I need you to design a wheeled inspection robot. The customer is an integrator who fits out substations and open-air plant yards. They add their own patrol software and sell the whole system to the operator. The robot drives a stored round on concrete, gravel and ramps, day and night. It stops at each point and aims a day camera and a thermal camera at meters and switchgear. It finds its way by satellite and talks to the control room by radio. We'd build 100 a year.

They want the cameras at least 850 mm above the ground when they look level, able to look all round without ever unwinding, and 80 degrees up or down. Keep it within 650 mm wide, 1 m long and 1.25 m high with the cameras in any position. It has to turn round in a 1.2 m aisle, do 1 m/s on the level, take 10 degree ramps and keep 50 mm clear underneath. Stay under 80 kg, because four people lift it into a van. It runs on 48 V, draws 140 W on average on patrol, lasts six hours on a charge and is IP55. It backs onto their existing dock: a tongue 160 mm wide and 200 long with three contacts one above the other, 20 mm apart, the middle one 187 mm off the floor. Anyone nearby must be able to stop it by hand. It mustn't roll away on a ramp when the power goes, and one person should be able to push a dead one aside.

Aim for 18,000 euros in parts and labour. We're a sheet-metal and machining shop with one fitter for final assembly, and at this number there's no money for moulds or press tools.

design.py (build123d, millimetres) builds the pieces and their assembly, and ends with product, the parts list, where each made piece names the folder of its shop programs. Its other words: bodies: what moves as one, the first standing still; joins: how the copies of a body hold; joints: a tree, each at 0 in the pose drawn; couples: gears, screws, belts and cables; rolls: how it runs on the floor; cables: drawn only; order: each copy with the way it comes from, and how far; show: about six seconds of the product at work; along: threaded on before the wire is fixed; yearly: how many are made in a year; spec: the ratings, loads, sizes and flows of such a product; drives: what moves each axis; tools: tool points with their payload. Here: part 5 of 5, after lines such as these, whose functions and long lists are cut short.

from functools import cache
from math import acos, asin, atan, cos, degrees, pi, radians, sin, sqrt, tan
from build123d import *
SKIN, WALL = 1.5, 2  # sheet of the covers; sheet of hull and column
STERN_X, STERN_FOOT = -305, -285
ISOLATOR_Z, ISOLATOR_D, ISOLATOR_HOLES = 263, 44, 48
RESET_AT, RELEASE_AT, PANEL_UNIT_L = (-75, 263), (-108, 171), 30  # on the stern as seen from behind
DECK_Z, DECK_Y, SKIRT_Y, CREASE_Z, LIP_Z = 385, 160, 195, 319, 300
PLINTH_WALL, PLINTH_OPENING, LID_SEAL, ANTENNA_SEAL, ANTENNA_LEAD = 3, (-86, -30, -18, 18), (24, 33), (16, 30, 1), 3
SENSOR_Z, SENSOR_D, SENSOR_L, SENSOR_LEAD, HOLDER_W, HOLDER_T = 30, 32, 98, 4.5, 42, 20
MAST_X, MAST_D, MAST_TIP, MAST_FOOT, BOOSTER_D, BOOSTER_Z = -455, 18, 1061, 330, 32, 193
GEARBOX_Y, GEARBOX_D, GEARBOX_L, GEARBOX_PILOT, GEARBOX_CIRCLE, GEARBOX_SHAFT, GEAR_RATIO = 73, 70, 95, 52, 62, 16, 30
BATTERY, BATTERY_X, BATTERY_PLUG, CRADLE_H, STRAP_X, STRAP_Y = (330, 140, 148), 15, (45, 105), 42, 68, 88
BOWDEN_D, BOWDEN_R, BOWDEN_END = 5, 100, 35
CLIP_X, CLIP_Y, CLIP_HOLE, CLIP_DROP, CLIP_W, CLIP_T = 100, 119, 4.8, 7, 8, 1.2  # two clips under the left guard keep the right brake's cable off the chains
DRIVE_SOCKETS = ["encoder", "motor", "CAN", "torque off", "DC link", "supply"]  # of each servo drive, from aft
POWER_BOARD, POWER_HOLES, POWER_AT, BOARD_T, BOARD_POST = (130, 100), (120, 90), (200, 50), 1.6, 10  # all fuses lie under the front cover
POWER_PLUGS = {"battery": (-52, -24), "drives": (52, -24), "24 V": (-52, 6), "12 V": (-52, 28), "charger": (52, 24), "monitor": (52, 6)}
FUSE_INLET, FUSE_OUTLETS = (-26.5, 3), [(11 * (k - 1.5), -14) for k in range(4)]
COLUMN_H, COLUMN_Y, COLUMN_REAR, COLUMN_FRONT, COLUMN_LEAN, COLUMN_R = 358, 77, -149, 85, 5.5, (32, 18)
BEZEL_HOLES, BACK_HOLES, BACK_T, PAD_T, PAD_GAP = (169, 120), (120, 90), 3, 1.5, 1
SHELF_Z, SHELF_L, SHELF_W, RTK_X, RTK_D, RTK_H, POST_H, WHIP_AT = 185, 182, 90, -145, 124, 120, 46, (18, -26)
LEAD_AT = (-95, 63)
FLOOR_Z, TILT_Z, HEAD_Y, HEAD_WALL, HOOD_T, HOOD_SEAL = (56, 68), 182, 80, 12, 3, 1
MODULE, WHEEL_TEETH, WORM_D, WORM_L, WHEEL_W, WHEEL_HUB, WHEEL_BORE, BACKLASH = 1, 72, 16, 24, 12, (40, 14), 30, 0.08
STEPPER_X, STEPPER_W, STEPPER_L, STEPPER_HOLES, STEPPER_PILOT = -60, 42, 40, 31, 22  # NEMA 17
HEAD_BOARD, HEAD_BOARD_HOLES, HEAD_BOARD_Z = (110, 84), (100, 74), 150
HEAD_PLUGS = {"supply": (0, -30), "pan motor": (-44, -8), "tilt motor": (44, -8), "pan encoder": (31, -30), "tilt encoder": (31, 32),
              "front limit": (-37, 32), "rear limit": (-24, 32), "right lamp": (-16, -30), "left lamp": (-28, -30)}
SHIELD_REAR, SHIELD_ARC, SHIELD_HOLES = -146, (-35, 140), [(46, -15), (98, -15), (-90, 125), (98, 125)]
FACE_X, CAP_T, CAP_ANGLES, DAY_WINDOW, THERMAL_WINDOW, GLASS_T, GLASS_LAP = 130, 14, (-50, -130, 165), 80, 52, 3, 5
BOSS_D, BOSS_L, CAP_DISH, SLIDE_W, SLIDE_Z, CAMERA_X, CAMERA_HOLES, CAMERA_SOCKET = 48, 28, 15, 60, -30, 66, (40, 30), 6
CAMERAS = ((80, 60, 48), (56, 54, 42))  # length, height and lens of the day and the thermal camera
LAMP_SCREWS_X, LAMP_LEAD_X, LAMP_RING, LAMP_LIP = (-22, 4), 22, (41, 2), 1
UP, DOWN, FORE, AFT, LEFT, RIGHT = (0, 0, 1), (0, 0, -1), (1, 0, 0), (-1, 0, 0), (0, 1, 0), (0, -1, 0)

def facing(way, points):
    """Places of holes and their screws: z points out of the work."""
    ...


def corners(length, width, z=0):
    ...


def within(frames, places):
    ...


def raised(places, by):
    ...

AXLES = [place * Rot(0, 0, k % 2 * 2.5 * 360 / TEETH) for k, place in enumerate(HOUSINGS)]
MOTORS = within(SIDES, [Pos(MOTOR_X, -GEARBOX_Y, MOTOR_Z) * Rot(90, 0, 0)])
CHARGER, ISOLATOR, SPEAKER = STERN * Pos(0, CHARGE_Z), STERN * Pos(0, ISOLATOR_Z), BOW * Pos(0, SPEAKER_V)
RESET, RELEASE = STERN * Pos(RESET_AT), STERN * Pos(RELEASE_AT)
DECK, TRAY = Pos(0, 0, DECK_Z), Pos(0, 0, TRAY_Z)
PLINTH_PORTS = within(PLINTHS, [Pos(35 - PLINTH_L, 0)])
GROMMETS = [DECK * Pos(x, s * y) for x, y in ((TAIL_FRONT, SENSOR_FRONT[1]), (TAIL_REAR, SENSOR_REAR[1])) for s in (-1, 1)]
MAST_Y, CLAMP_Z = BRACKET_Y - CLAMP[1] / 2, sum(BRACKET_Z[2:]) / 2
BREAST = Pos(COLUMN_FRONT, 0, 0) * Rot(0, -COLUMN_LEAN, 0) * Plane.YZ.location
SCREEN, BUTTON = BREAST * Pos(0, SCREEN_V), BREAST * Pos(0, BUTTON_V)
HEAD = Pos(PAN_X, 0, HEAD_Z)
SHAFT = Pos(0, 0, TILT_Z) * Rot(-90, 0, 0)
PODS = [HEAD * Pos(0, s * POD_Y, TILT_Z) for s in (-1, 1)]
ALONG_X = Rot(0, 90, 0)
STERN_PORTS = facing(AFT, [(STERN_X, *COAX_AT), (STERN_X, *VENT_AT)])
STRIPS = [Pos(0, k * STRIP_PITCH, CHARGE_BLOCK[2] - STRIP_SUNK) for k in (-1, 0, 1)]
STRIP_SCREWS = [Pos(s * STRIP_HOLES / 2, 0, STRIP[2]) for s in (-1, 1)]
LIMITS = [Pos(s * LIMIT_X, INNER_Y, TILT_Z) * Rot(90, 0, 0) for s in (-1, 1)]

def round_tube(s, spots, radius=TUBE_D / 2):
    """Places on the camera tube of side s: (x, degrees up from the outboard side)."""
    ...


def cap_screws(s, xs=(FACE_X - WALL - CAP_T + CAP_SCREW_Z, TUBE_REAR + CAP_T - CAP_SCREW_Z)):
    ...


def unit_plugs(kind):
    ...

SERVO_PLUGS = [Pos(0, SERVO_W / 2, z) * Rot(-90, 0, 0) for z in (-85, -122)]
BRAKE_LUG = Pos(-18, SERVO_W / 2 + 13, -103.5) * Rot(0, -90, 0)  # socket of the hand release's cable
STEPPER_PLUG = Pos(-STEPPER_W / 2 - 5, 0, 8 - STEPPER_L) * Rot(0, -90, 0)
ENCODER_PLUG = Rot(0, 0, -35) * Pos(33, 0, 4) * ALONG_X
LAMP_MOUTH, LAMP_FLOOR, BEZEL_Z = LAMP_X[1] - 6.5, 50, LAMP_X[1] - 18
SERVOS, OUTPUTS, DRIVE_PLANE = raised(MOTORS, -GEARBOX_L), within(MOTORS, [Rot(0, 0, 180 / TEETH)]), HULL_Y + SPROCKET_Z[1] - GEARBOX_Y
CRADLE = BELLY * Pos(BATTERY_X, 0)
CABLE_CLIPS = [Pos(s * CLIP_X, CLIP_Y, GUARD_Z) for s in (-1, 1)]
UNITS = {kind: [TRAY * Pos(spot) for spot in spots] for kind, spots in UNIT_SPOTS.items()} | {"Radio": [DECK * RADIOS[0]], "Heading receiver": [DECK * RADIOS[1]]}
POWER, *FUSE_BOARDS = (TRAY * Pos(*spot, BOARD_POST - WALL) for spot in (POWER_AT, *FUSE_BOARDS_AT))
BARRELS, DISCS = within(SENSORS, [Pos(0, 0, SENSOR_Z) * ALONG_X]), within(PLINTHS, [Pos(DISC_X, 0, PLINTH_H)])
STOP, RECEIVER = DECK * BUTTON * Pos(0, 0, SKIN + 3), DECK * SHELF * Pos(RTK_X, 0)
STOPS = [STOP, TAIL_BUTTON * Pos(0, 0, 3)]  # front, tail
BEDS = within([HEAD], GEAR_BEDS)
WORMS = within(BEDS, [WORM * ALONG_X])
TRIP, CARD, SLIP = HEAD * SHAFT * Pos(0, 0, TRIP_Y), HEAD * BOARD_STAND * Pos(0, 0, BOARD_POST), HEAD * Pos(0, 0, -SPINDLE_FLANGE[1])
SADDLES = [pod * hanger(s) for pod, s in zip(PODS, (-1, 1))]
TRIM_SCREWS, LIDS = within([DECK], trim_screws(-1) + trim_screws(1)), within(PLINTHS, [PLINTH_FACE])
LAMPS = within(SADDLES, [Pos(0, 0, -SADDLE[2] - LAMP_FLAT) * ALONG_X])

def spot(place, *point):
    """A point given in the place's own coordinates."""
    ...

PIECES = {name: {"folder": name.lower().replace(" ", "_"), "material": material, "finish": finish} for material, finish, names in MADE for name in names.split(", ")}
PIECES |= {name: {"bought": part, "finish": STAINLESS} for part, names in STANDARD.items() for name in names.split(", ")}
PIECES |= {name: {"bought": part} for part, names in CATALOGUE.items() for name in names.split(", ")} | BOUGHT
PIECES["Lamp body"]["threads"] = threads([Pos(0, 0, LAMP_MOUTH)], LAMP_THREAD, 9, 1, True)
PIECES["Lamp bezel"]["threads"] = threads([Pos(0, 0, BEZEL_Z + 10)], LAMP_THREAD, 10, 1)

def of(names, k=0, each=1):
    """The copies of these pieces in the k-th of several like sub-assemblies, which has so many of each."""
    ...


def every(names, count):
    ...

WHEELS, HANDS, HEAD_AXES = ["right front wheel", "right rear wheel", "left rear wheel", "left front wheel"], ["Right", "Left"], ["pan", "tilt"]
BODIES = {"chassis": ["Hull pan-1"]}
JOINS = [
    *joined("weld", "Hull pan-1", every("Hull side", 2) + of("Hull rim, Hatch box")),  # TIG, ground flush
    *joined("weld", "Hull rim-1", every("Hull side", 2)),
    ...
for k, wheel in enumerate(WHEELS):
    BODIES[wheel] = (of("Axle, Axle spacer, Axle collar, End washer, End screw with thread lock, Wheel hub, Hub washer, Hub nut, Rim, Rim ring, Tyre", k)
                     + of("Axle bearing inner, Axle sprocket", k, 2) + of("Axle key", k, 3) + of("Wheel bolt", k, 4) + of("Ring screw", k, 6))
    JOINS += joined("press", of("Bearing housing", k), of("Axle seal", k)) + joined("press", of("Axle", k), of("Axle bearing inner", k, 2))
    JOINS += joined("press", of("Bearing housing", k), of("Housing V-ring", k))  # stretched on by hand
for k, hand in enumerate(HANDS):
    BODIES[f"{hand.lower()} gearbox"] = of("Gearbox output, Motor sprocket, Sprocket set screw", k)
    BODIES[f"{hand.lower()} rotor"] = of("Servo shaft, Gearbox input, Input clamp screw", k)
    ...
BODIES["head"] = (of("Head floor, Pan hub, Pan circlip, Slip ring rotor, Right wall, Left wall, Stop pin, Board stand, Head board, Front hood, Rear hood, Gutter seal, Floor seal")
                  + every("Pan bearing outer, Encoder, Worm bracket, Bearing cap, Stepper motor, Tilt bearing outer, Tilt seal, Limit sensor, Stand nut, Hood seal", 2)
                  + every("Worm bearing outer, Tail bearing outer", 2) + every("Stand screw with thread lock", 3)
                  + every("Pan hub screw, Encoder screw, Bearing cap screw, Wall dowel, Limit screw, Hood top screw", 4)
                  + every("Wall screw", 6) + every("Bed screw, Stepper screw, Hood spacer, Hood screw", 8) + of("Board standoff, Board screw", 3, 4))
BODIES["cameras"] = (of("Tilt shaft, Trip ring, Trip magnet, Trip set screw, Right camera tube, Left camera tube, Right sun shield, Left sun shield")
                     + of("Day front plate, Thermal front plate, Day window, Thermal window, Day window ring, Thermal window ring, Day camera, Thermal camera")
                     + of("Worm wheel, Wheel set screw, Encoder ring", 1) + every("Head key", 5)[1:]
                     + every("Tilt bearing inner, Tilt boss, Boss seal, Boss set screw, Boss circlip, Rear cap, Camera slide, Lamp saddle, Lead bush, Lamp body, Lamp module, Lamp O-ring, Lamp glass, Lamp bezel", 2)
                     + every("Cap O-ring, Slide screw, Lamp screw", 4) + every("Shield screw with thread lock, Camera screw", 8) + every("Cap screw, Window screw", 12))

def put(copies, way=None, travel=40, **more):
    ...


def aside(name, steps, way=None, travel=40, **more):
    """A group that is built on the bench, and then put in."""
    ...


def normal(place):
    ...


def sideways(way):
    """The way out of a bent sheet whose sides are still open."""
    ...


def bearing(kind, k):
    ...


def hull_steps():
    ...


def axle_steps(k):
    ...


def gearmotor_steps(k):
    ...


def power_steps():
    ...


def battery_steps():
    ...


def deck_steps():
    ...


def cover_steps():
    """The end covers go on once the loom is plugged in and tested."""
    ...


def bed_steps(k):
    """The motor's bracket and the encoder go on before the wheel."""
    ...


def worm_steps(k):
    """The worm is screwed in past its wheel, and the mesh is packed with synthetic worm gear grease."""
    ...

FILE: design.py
def camera_steps(k):
    """The tube goes on the shaft with both ends open; the leads are drawn through and plugged in before it is shut."""
    s, hand, kind = 2 * k - 1, HANDS[k], ("Day", "Thermal")[k]
    rings, below = of("Cap O-ring", k, 2), -normal(SADDLES[k])
    radial = lambda name, places: [put(screw, normal(place), 15) for screw, place in zip(of(name, k, len(places)), places)]
    return [
        *aside(f"{kind.lower()} housing", [
            put(f"{hand} camera tube-1"), put(of("Tilt boss", k), (0, -s, 0)), put(of("Lamp saddle", k), below), put(of("Lead bush", k), below),
            put(f"{hand} sun shield-1", normal(round_tube(s, [(0, sum(SHIELD_ARC) / 2)])[0])), *radial("Shield screw with thread lock", round_tube(s, SHIELD_HOLES)),
            *aside(f"lamp {k + 1}", [put(of("Lamp body", k)), *(put(copy, FORE) for copy in of("Lamp module, Lamp O-ring, Lamp glass, Lamp bezel", k))], below),
            put(of("Lamp screw", k, 2), below, 60)], (0, s, 0)),
        put(of("Boss circlip", k), path=[[0, 20 * s, 0], [200, 0, 0]]), put(of("Boss set screw", k), FORE, 160),
        *aside(f"{kind.lower()} camera", [put(of("Rear cap", k)), put(rings[1], FORE), put(of("Camera slide", k), FORE), put(of("Slide screw", k, 2), FORE),
                                          put(f"{kind} camera-1", UP), put(of("Camera screw", k, 4), DOWN)], AFT, 280),
        *aside(f"{kind.lower()} window", [put(f"{kind} front plate-1"), put(f"{kind} window-1", FORE), put(f"{kind} window ring-1", FORE), put(of("Window screw", k, 6), FORE), put(rings[0], AFT)], FORE, 70),
        *radial("Cap screw", cap_screws(s)),
    ]


def head_steps():
    tilt = [put("Right wall-1"), put("Tilt seal-1", LEFT), *bed_steps(1),
            *aside("tilt shaft", [put("Tilt shaft-1"), put(["Head key-2", "Head key-5"], FORE), put("Worm wheel-2", RIGHT, 80), put("Wheel set screw-2", UP), put("Trip ring-1", LEFT, 60),
                                  put("Trip set screw-1", UP), put("Trip magnet-1", DOWN), put(bearing("Tilt", 0), RIGHT, 50), put(bearing("Tilt", 1), LEFT, 50)], LEFT, 70), *worm_steps(1),
            *aside("left wall", [put("Left wall-1"), put(of("Tilt seal", 1) + of("Stop pin") + every("Limit sensor", 2), RIGHT), put(every("Limit screw", 4), RIGHT)], LEFT, 70),
            put("Boss seal-1", RIGHT), put("Boss seal-2", LEFT), put(of("Head key", 1, 2), FORE)]
    return aside("head", [
        put("Pan base-1"), put("Pan spindle-1", DOWN, 120), put(every("Spindle screw", 4), DOWN), put(of("Slip ring, Slip ring rotor"), DOWN), put(every("Slip ring screw", 3), DOWN),
        put(every("Base post", 4), DOWN), put("Breather vent-2", RIGHT), put("Pan seal-1", UP, 80),
        *aside("pan hub", [put("Pan hub-1"), *(put(copies, DOWN, 50) for copies in (bearing("Pan", 1), "Pan spacer-1", bearing("Pan", 0), "Pan circlip-1")),
                           put("Head floor-1", UP), put(every("Pan hub screw, Wall dowel", 4), UP)], UP, 100),
        put("Pan spacer-2", UP, 60), put("Head key-1", FORE), *bed_steps(0), put("Worm wheel-1", UP), put("Wheel set screw-1", RIGHT), put("Spindle nut-1", UP), *worm_steps(0),
        *aside("tilt group", tilt, UP, 80), put(every("Wall screw", 6), DOWN),
        *aside("head board", [put("Board stand-1"), put(of("Board standoff", 3, 4), FORE), put(every("Stand nut", 2), AFT), put("Head board-1", AFT), put(of("Board screw", 3, 4), AFT)], FORE, 60),
        put(every("Stand screw with thread lock", 3), UP), *camera_steps(0), *camera_steps(1), put("Floor seal-1", FORE),
        put(every("Hood seal", 2), in_place="wound"),  # the tape is stuck along each wall's edge
        put(every("Hood spacer", 4), UP), put(of("Hood spacer", 1, 4), AFT), *aside("rear hood", [put("Rear hood-1"), put("Gutter seal-1", UP)], AFT, 130), put("Front hood-1", FORE, 130),
        put(every("Hood top screw", 4), UP), put(of("Hood screw", 0, 2), FORE), put(every("Hood screw", 8)[2:], AFT)], UP)


def column_steps():
    out = normal(BREAST)
    return [*aside("column", [
        put("Column wrap-1"), put(every("Plate nut, Screen nut", 4), path=sideways(-out)), put(every("Shelf nut", 4), path=sideways(FORE)), put("Column top-1", DOWN, 380), put("Column foot-1", DOWN),
        *(step for k, way in enumerate((Vector(RIGHT), Vector(LEFT))) for step in aside(f"column side {k + 1}", [put(of("Column side", k)), put(of("Door standoff", k, 4), -way),
                                                                                                            *(put(half, way) for half in of("Door collar", k, 2))], way)),
        put("Screen back-1", out), put(every("Screen screw", 4), out), put("Display-1", out), put("Screen seal-1", out),
        *aside("bezel", [put("Screen bezel-1"), put(every("Bezel insert", 4), -out)], out), put(every("Bezel screw", 4), -out, 15),
        put("Button plate-1", out), put(every("Plate screw", 4), out), put("Stop collar-1", out), put(of("Stop button, Stop mushroom"), out, 50), put("Stop nut-1", path=[list(out * -45), [0, 0, -330]]),
        put("Radio-1", path=[[30, 0, 0], [0, 0, -330]]), put("Heading receiver-1", path=[[30, 0, 0], [0, 0, -170]]), put(every("Radio screw", 8), AFT),
        put("Cable gland-2", UP), *aside("neck", [put("Neck-1"), put("Neck dowel-1", UP), put("Neck seal-1", DOWN), put("Neck seal-2", UP)], UP),
        *head_steps(), put(every("Base bolt", 4), DOWN, 420), put("Column seal-1", DOWN), put(every("Column shim", 4), DOWN)], UP),
        *(put(every("Column bolt", 4)[k::2], path=[[0, 0, 70], [0, 120 * s, 0]]) for k, s in enumerate((-1, 1)))]


def outfit_steps():
    front = normal(TRIM_SCREWS[0])
    doors = [step for k, (hand, out) in enumerate(zip(HANDS, (Vector(RIGHT), Vector(LEFT)))) for step in (
        *aside(f"door {k + 1}", [put(f"{hand} trim-1"), put(of("Trim stud", k, 4), out), *aside(f"door panel {k + 1}", [put(f"{hand} door-1"), put(of("Door nut", k, 2), -front, 10)], -out),
                                 put(of("Trim nut", k, 4), -out), put(of("Trim screw", k, 2), front), put(of("Door seal", k), -out)],
               path=[list(out * 10), [0, 0, 5], list(out * 100)]), put(of("Door screw", k, 4), out))]
    return [
        *aside("receiver", [put("Receiver shelf-1"), put(of("Receiver clamp, Receiver post"), UP), put("Receiver bolt-1", DOWN), put("RTK receiver-1", UP), put("Whip antenna-1", DOWN, 60)], AFT),
        put(every("Shelf screw", 4), AFT),
        *doors,
        put("Mast bracket-1", AFT), put(every("Bracket bolt", 2), AFT),
        *aside("mast", [put("Mast antenna-1"), put("Mast clamp-1", UP, MAST_TIP - MAST_FOOT)], RIGHT), put(every("Clamp screw", 2), LEFT), put("Antenna booster-1", DOWN),
    ]


# Each weldment is welded in its jig and coated, threads masked, before anything else goes on it; the order does not show the coating
ORDER = [*hull_steps(), *(step for k in range(4) for step in axle_steps(k)), *gearmotor_steps(0), *gearmotor_steps(1),
         *power_steps(), *deck_steps(), *column_steps(), *battery_steps(), *cover_steps(), *outfit_steps()]


# ================================================================ Cables

def run(body, points, radius):
    """Points and directions along a line whose corners are rounded."""
    points = [Vector(p) for p in points]
    legs = [b - a for a, b in zip(points, points[1:])]
    ways = [leg.normalized() for leg in legs]
    need = [0, *(radius * tan(radians(a.get_angle(b)) / 2) for a, b in zip(ways, ways[1:])), 0]
    share = [min(1, (leg.length - 1) / (a + b)) for leg, a, b in zip(legs, need, need[1:])]
    bends = [(points[k] + ways[k - 1 + after] * (2 * after - 1) * need[k] * min(share[k - 1:k + 1]), ways[k - 1 + after]) for k in range(1, len(legs)) for after in (0, 1)]
    return [[body, list(point), list(way)] for point, way in ((points[0], ways[0]), *bends, (points[-1], ways[-1]))]


def cable(d, *points, body="chassis", finish="black rubber", then=(), radius=None):
    return {"d": d, "finish": finish, "through": [*run(body, points, radius or 4 * d), *then]}


def plug(kind, k, copy=0):
    return UNITS[kind][copy] * unit_plugs(kind)[k] * Pos(0, 0, 6)


def drive_plug(name, copy):
    return plug("Servo drive", DRIVE_SOCKETS.index(name), copy)


def power_plug(name, pin=0):
    return POWER * Pos(POWER_PLUGS[name]) * Pos(0, 5.08 * pin, BOARD_T + 11)


def fuse_plug(rail, outlet=None):
    """The inlet, or a fused outlet, of the 24 V (0) or 12 V (1) fuse board."""
    return FUSE_BOARDS[rail] * Pos(*(FUSE_INLET if outlet is None else FUSE_OUTLETS[outlet]), BOARD_T + 11)


def head_plug(name):
    return CARD * Pos(*HEAD_PLUGS[name], BOARD_T)


def out_of(place, by):
    return [place.position, spot(place, 0, 0, by)]


def over_tray(d, lane, start, end, *via, **more):
    """A cable that crosses the electronics at one height, by way of some (x, y); each end is a plug, or the points that lead to it."""
    first, last = ([e.position] if isinstance(e, Location) else [Vector(p) for p in e] for e in (start, end))
    return cable(d, *first, *((x, y, lane) for x, y, *_ in (first[-1], *via, last[-1])), *last[::-1], **more)


def down_column(place, x):
    """From a plug in the column's wall to its place over the loom's hole."""
    return out_of(place, (x - place.position.X) / normal(place).X)


def motor_lead(k, socket):
    start, top = out_of(SERVOS[k] * SERVO_PLUGS[socket] * Pos(0, 0, 10), 32)
    return [start, top, top + Vector((1 - 2 * k) * 52, 0, 0)]


def sensor_tail(k):
    return [spot(BARRELS[k], 0, 0, -HOLDER_T / 2), spot(GROMMETS[k], 0, 0, SENSOR_Z)]


def to_head_board(name, *points, by=22):
    return cable(3, *points, *out_of(head_plug(name), by)[::-1], body="head")


def through_shaft(d, start, y, lift, end):
    """A lead that loops loosely over the tilt shaft, enters its slot at y and leaves its end for a camera housing."""
    near = lambda x, y, z: spot(HEAD, x, y, TILT_Z + z)
    return cable(d, *start, near(-30, y, -45), near(-30, y, -28), body="head", then=run("cameras", [near(0, y, 30), near(30, y, 30), near(30, y, lift), near(0, y, lift), *end], 4 * d))


def in_pod(k, *points):
    """Points in a camera housing, with y toward the head."""
    return [spot(PODS[k], x, (1 - 2 * k) * y, z) for x, y, z in points]


def camera_loop(k):
    """It lets the slide come right out before the camera is unplugged."""
    return in_pod(k, (0, 22, 2.5), (-110, 22, 2.5), (-110, 0, 2.5), (CAMERA_X - CAMERAS[k][0] / 2 - CAMERA_SOCKET, 0, 2.5))


def lamp_lead(k):
    """It passes round the slide's front end, which leaves the slide free."""
    return [*in_pod(k, (0, 20, -2.5), (0, 20, -22), (20, 34, -22), (104, 34, -22), (104, 34, -42)), *(spot(SADDLES[k], x, 0, 24) for x in (104, LAMP_LEAD_X)),
            *out_of(LAMPS[k] * Pos(0, 0, LAMP_LEAD_X), LAMP_FLOOR - LAMP_LEAD_X)]


def battery_loop(aside, x, y):
    """From a socket of the battery aft and across: the slack that lets the belly plate down before the battery is unplugged."""
    socket = spot(CRADLE, -BATTERY[0] / 2 - 8, BATTERY_PLUG[0] + aside, WALL + BATTERY_PLUG[1])
    return [socket, (x, socket.Y, socket.Z), (x, y, socket.Z)]


BOOSTER_FOOT, RTK_PLUG = Pos(MAST_X, MAST_Y, BOOSTER_Z), RECEIVER * Pos(RTK_D / 2 - 3, 0, POST_H + 22) * ALONG_X
COAX_LOOP = [spot(STERN_PORTS[0], 0, 0, 22), spot(STERN_PORTS[0], 0, 0, 42), spot(BOOSTER_FOOT, 72, 15, -74), spot(BOOSTER_FOOT, 5, 1, -64), BOOSTER_FOOT.position]
RTK_LOOP = [spot(DECK, *LEAD_AT, COLUMN_H + 22), spot(DECK, *LEAD_AT, COLUMN_H + 39), spot(HEAD, -68, 60, 19), spot(HEAD, -68, -15, 22),
            spot(RTK_PLUG, -123, -10, 59), spot(RTK_PLUG, -92, 3, 22), *out_of(RTK_PLUG, 32)[::-1]]
SLIP_LEADS, ROTOR_LEADS = within([SLIP], [*corners(10, 10, -2.5), Pos(0, 0, -2.5)]), within([SLIP], [Pos(2.5, 0, 36), Pos(-2.5, -2, 36), Pos(-2.5, 2, 36)])
STEPPER_PLUGS, ENCODER_PLUGS = within(raised(WORMS, STEPPER_X), [STEPPER_PLUG]), within(BEDS, [ENCODER_PLUG])
LIMIT_LEADS = within(within([HEAD], LIMITS), facing(LEFT, [(0, 12, 5)]))
BRAKES, PULLS = [place.position for place in within(SERVOS, [BRAKE_LUG])], [spot(RELEASE, u, -3, -PANEL_UNIT_L) for u in (-5, 1)]
SLACK_Z = spot(CRADLE, 0, 0, WALL + BATTERY_PLUG[1]).Z
RED, BLUE, ORANGE, AMBER = "red rubber", "blue rubber", "orange rubber", "yellow rubber"
# Each cable has all its cores and a keyed plug; those in the column are reached through the doors, and those of the housings pass the tilt shaft's bore.
CABLES = [  # only the four sensor tails, the mast's coaxial cable and the receiver's lead lie outside
    cable(10, *battery_loop(-8, -200, -75), (STERN_X + 25, -75, SLACK_Z), (STERN_X + 25, 0, SLACK_Z), spot(ISOLATOR, 0, -ISOLATOR_D / 2, -25), finish=RED),  # W1
    over_tray(10, 328, ISOLATOR * Pos(0, ISOLATOR_D / 2, -25), power_plug("battery"), (-50, 50), finish=RED),  # W2
    *(over_tray(3.5, 304 + 4 * k, out_of(CHARGER * STRIPS[k + 1] * STRIP_SCREWS[0] * Pos(0, 0, -20), 8 * k - 26), power_plug("charger", k)) for k in (-1, 0, 1)),  # W3 to W5
    over_tray(9, 326, power_plug("drives"), plug("Contactor", 3), finish=RED),  # W6
    over_tray(9, 319, plug("Contactor", 2), drive_plug("supply", 0), finish=RED),  # W7
    over_tray(9, 319, plug("Contactor", 0), drive_plug("supply", 1), (20, -48), finish=RED),  # W8
    over_tray(5, 328, power_plug("24 V"), plug("Converter", 1, 0), finish=RED),  # W9
    over_tray(5, 300, power_plug("12 V"), plug("Converter", 0, 1), (10, 84), finish=RED),  # W10
    over_tray(7, 327, motor_lead(0, 0), drive_plug("motor", 0), (80, 108), finish=ORANGE),  # W11
    over_tray(7, 303, motor_lead(1, 0), drive_plug("motor", 1), finish=ORANGE),  # W12
    over_tray(5, 320, motor_lead(0, 1), drive_plug("encoder", 0), (120, 146), finish="green rubber"),  # W13
    over_tray(5, 297, motor_lead(1, 1), drive_plug("encoder", 1), finish="green rubber"),  # W14
    over_tray(5, 316, fuse_plug(0, 3), plug("Computer", 4)),  # W15
    over_tray(4, 321, fuse_plug(0, 0), plug("Safety relay", 6)),  # W16
    over_tray(5, 334, plug("Safety relay", 7), SLIP_LEADS[1]),  # W17
    over_tray(4, 290, fuse_plug(1, 2), plug("Network switch", 4)),  # W18
    over_tray(4, 285, fuse_plug(1, 1), plug("Controller", 11)),  # W19
    over_tray(4, 292, fuse_plug(1, 3), down_column(DECK * SCREEN * Pos(6, 0, BACK_T - 8), -20)),  # W20
    over_tray(5, 327, down_column(STOP * Pos(0, 0, -42), -32), plug("Safety relay", 8), finish=AMBER),  # W21
    over_tray(4, 300, plug("Safety relay", 3), plug("Precharge unit", 0), finish=AMBER),  # W22
    over_tray(4, 312, plug("Controller", 9), drive_plug("CAN", 0)),  # W23
    over_tray(4, 331, plug("Controller", 2), drive_plug("CAN", 1)),  # W24
    over_tray(4, 322, plug("Controller", 4), plug("Computer", 3)),  # W25
    over_tray(SENSOR_LEAD, 330, sensor_tail(0), plug("Controller", 5)),  # W26
    over_tray(SENSOR_LEAD, 302, sensor_tail(1), plug("Controller", 3)),  # W27
    over_tray(SENSOR_LEAD, 331, sensor_tail(2), plug("Controller", 0)),  # W28
    over_tray(SENSOR_LEAD, 312, sensor_tail(3), plug("Controller", 8)),  # W29
    over_tray(4, 303, out_of(SPEAKER * Pos(0, 0, -28), -19), plug("Computer", 5)),  # W30
    over_tray(5, 328, down_column(DECK * SCREEN * Pos(-6, 0, BACK_T - 8), -20), plug("Computer", 2)),  # W31
    over_tray(4, 332, SLIP_LEADS[2], plug("Computer", 1)),  # W32
    over_tray(5, 328, plug("Network switch", 1), plug("Computer", 0), finish=BLUE),  # W33
    over_tray(5, 300, plug("Network switch", 3), down_column(plug("Radio", 1), -45), finish=BLUE),  # W34
    over_tray(5, 300, plug("Network switch", 5), [*down_column(plug("Heading receiver", 0), -33), (-33, -26, DECK_Z + 20)], finish=BLUE),  # W35
    over_tray(5, 330, plug("Network switch", 0), SLIP_LEADS[3], finish=BLUE),  # W36
    over_tray(5, 323, plug("Network switch", 2), SLIP_LEADS[0], finish=BLUE),  # W37
    *(over_tray(ANTENNA_LEAD, 335, [*out_of(DISCS[k] * Pos(0, 0, -14), -12), spot(PLINTH_PORTS[k], 0, 0, 13)], down_column(plug("Heading receiver", k + 1), -35)) for k in (0, 1)),  # W38, W39
    over_tray(5, 319, down_column(plug("Radio", 0), -45), out_of(STERN_PORTS[0], -29), finish="#d9d6c4 rubber", then=run("chassis", COAX_LOOP, 70)),  # W40
    cable(5, *down_column(plug("Heading receiver", 3), LEAD_AT[0]), spot(DECK, *LEAD_AT, COLUMN_H - 40), spot(DECK, *LEAD_AT, COLUMN_H), then=run("chassis", RTK_LOOP, 30)),  # W41
    cable(4, *out_of(ROTOR_LEADS[0], head_plug("supply").position.Z - ROTOR_LEADS[0].position.Z + 6), *out_of(head_plug("supply"), 25)[::-1], body="head"),  # W42
    to_head_board("pan motor", *out_of(STEPPER_PLUGS[0], 20)),  # W43
    to_head_board("tilt motor", *out_of(STEPPER_PLUGS[1], 13), spot(HEAD, 40, -16, HEAD_BOARD_Z - 8)),  # W44
    to_head_board("pan encoder", *out_of(ENCODER_PLUGS[0], 22), by=29),  # W45
    to_head_board("tilt encoder", *out_of(ENCODER_PLUGS[1], 16), spot(head_plug("tilt encoder"), 0, 28, 22)),  # W46
    *(to_head_board(name, *out_of(lead, rise), spot(head_plug(name), 0, rise + 12, 22)) for name, lead, rise in zip(("rear limit", "front limit"), LIMIT_LEADS, (30, 18))),  # W47, W48
    *(through_shaft(3, out_of(ROTOR_LEADS[k + 1], 86), y, 2.5, camera_loop(k)) for k, y in enumerate((3, 9))),  # W49, W50
    *(through_shaft(2.5, [*out_of(head_plug(name), 25), spot(HEAD, 20, y, TILT_Z - 45)], y, -2.5, lamp_lead(k)) for k, (name, y) in enumerate((("right lamp", 14), ("left lamp", 19)))),  # W51, W52
    over_tray(5, 290, plug("Converter", 0, 0), fuse_plug(0), (-100, 120), finish=RED),  # W53
    over_tray(5, 301, plug("Converter", 1, 1), fuse_plug(1), (150, 148), finish=RED),  # W54
    over_tray(4, 295, fuse_plug(0, 2), plug("Safety relay", 4)),  # W55
    over_tray(4, 285, fuse_plug(1, 0), SLIP_LEADS[4]),  # W56
    over_tray(3, 292, out_of(RESET * Pos(0, 0, -PANEL_UNIT_L), -14), plug("Safety relay", 0), finish=AMBER),  # W57
    over_tray(3, 295, out_of(RELEASE * Pos(0, 6, -PANEL_UNIT_L), -14), plug("Safety relay", 1), finish=AMBER),  # W58
    over_tray(4, 295, plug("Safety relay", 2), plug("Controller", 6), finish=AMBER),  # W59
    over_tray(4, 296, plug("Safety relay", 9), drive_plug("torque off", 0), finish=AMBER),  # W60
    over_tray(4, 309, plug("Safety relay", 5), drive_plug("torque off", 1), finish=AMBER),  # W61
    over_tray(5, 314, plug("Precharge unit", 1), plug("Contactor", 1), finish=AMBER),  # W62
    over_tray(9, 324, drive_plug("DC link", 1), plug("Brake chopper", 0), finish=RED),  # W63
    over_tray(3, 293, power_plug("monitor"), plug("Controller", 10)),  # W64
    over_tray(3, 297, [*battery_loop(10, -215, -60), (-262, -60, SLACK_Z)], plug("Controller", 7)),  # W65
    cable(BOWDEN_D, PULLS[0], PULLS[0] + Vector(BOWDEN_END, 0, 0), *(spot(clip, s * BOWDEN_END, 0, -CLIP_DROP) for clip, s in zip(CABLE_CLIPS, (-1, 1))),
          BRAKES[0] - Vector(BOWDEN_END, 0, 0), BRAKES[0], radius=BOWDEN_R),  # Bowden cable of the right brake; its bends take up the motor's travel
    cable(BOWDEN_D, PULLS[1], *((-186, end.Y, end.Z) for end in (PULLS[1], BRAKES[1])), BRAKES[1]),  # of the left brake
    over_tray(3, 325, out_of(RELEASE * Pos(-5, 6, -PANEL_UNIT_L), -14), STOPS[1] * Pos(0, 0, -42), (-334, 113), (-334, -60), (-304, -60), finish=AMBER),  # W68; its slack lets the rear cover lift off
]


def hinge(name, on, moves, place, axis, **more):
    return {"name": name, "type": "hinge", "on": on, "moves": moves, "at": list(place.position), "axis": list(axis)} | more


JOINTS = [*(hinge(wheel, "chassis", wheel, place, LEFT) for wheel, place in zip(WHEELS, AXLES)),
          hinge("pan", "chassis", "head", HEAD, UP), hinge("tilt", "head", "cameras", HEAD * SHAFT, LEFT, range=[-90, 90])]  # pan is endless; two sensors end the tilt, and a pin backs them up
COUPLES, DRIVES = [], []
for k, hand in enumerate(("right", "left")):
    driven, tied, sprockets, axis = *WHEELS[2 * k:2 * k + 2], of("Axle sprocket", k, 4), HEAD_AXES[k]
    JOINTS += [hinge(name, "chassis", name, MOTORS[k], LEFT) for name in (f"{hand} gearbox", f"{hand} rotor")] + [hinge(f"{axis} worm", "head", f"{axis} worm", WORMS[k], FORE)]
    COUPLES += [
        {"follows": tied, "drive": driven, "between": [sprockets[2], sprockets[0]], "belt": f"Tie chain-{k + 1}"},
        {"follows": f"{hand} gearbox", "drive": driven, "between": [f"Motor sprocket-{k + 1}", sprockets[1]], "belt": f"Drive chain-{k + 1}"},
        {"follows": f"{hand} rotor", "drive": f"{hand} gearbox", "ratio": GEAR_RATIO, "between": of("Gearbox input, Gearbox output", k), "unit": True},
        {"follows": f"{axis} worm", "drive": axis, "ratio": (2 * k - 1) * WHEEL_TEETH, "between": of("Worm, Worm wheel", k)},
    ]
    DRIVES += [{"joint": driven, "by": of("Servo motor, Servo shaft", k), "rated": 34, "peak": 64, "speed": 600, "brake": True},  # 1.27 N m x 30 x 0.9; the drive's current limit, 19 A, sets the peak for turning on the spot
               {"joint": axis, "by": of("Stepper motor, Stepper shaft", k), "rated": (7, 9)[k], "peak": 11, "speed": (60, 12)[k]}]  # the worm passes 35% and locks itself

product = {
    "name": "Wheeled inspection patrol robot, skid-steered",
    "yearly": 100,
    "pieces": PIECES,
    "bodies": BODIES,
    "joins": JOINS,
    "joints": JOINTS,
    "couples": COUPLES,
    "drives": DRIVES,
    "tools": [{"on": "Day window-1", "at": list(spot(PODS[0], FACE_X - 2, 0, 0)), "payload_kg": 0}],  # it carries nothing but its cameras, which are drawn
    # The controller's limits, by its IMU: slopes to 15 degrees; 1.3 m/s forward and 0.3 back on the level, 0.5 and 0.1 on slopes over 5 degrees;
    # 0.5 m/s2 to start and in reverse, 1.5 m/s2 to stop going forward. The brakes hold 240 N at the tyres, and 15 degrees take 180.
    "rolls": {"along": list(FORE), "wheels": [[wheel, f"Tyre-{k + 1}"] for k, wheel in enumerate(WHEELS)]},
    # 48 V, fused 40 A, 2 x 6 mm2: battery - W1 - isolator - W2 - power board. The dock charges it at 5 A through the strips (W3 to W5), a fuse and a diode;
    # its contacts stand on a tongue 160 wide and 200 long, which passes the mast. The controller reads dock and pack voltage (W64), and charge and temperature from the BMS (W65).
    # 48 V for the drives, fused 30 A, 2 x 4 mm2 (2 x 10 A rated, 2 x 19 A for seconds): power board - W6 - contactor - W7, W8 - servo drives.
    # The precharge unit fills their capacitors across the contactor (W62, 1.2 A) before it pulls it in; the chopper (W63) burns what braking returns above 57 V.
    # 24 V, 8 A: W9 - converter - W53 - fuse board 1, 3 A a branch on 0.5 mm2: computer (W15), safety relay (W16), head board (W55, relay, W17, slip ring, W42), which makes its own 5 V, 0.5 A.
    # 12 V, 8 A: W10 - converter - W54 - fuse board 2, likewise: network switch (W18), which feeds radio and receivers, controller (W19), display (W20), cameras (W56, slip ring, W49, W50).
    # Front stop button (W21), or brake release (W58) with the tail's stop button in series in both channels (W68) - safety relay. At once it cuts the head's 24 V, so that the worms hold pan and tilt, and has the controller ramp the wheels down (W59).
    # After 1 s it takes the torque off both drives (W60, W61) and drops the contactor (W22, W62), and the spring brakes close.
    # It arms again only by the reset button (W57), and only if the contactor's mirror contact shows it open.
    # Wheel motors and brakes: servo drives, W11, W12; their encoders: W13, W14; CAN from the controller: W23, W24; controller to computer: W25.
    # Range sensors: controller, W26 to W29. Computer: loudspeaker W30, display W31, RS-485 to the head W32, Ethernet W33.
    # Ethernet: radio W34, heading receiver W35, cameras W36, W37, slip ring, W49, W50. Antennas: W38, W39, mast W40. RTK receiver: W41.
    # Head board: pan and tilt steppers (two 2 A drivers) W43, W44; their encoders W45, W46; tilt limits W47, W48; lamps W51, W52. No fan.
    "cables": CABLES,
    "order": ORDER,
    "show": [{"move": {"roll": 600}, "seconds": 1.5}, {"move": {"pan": -100, "tilt": 35}, "seconds": 1.5}, {"light": True, "seconds": 0.5},
             {"move": {"pan": 90, "tilt": -60}, "seconds": 2}, {"move": {"pan": 0, "tilt": 0, "roll": 1000}, "seconds": 1.5}],
    "spec": {"grams": 68000,
             "volts": 48, "watts": 140, "run_hours": 6, "ip": 55},
}
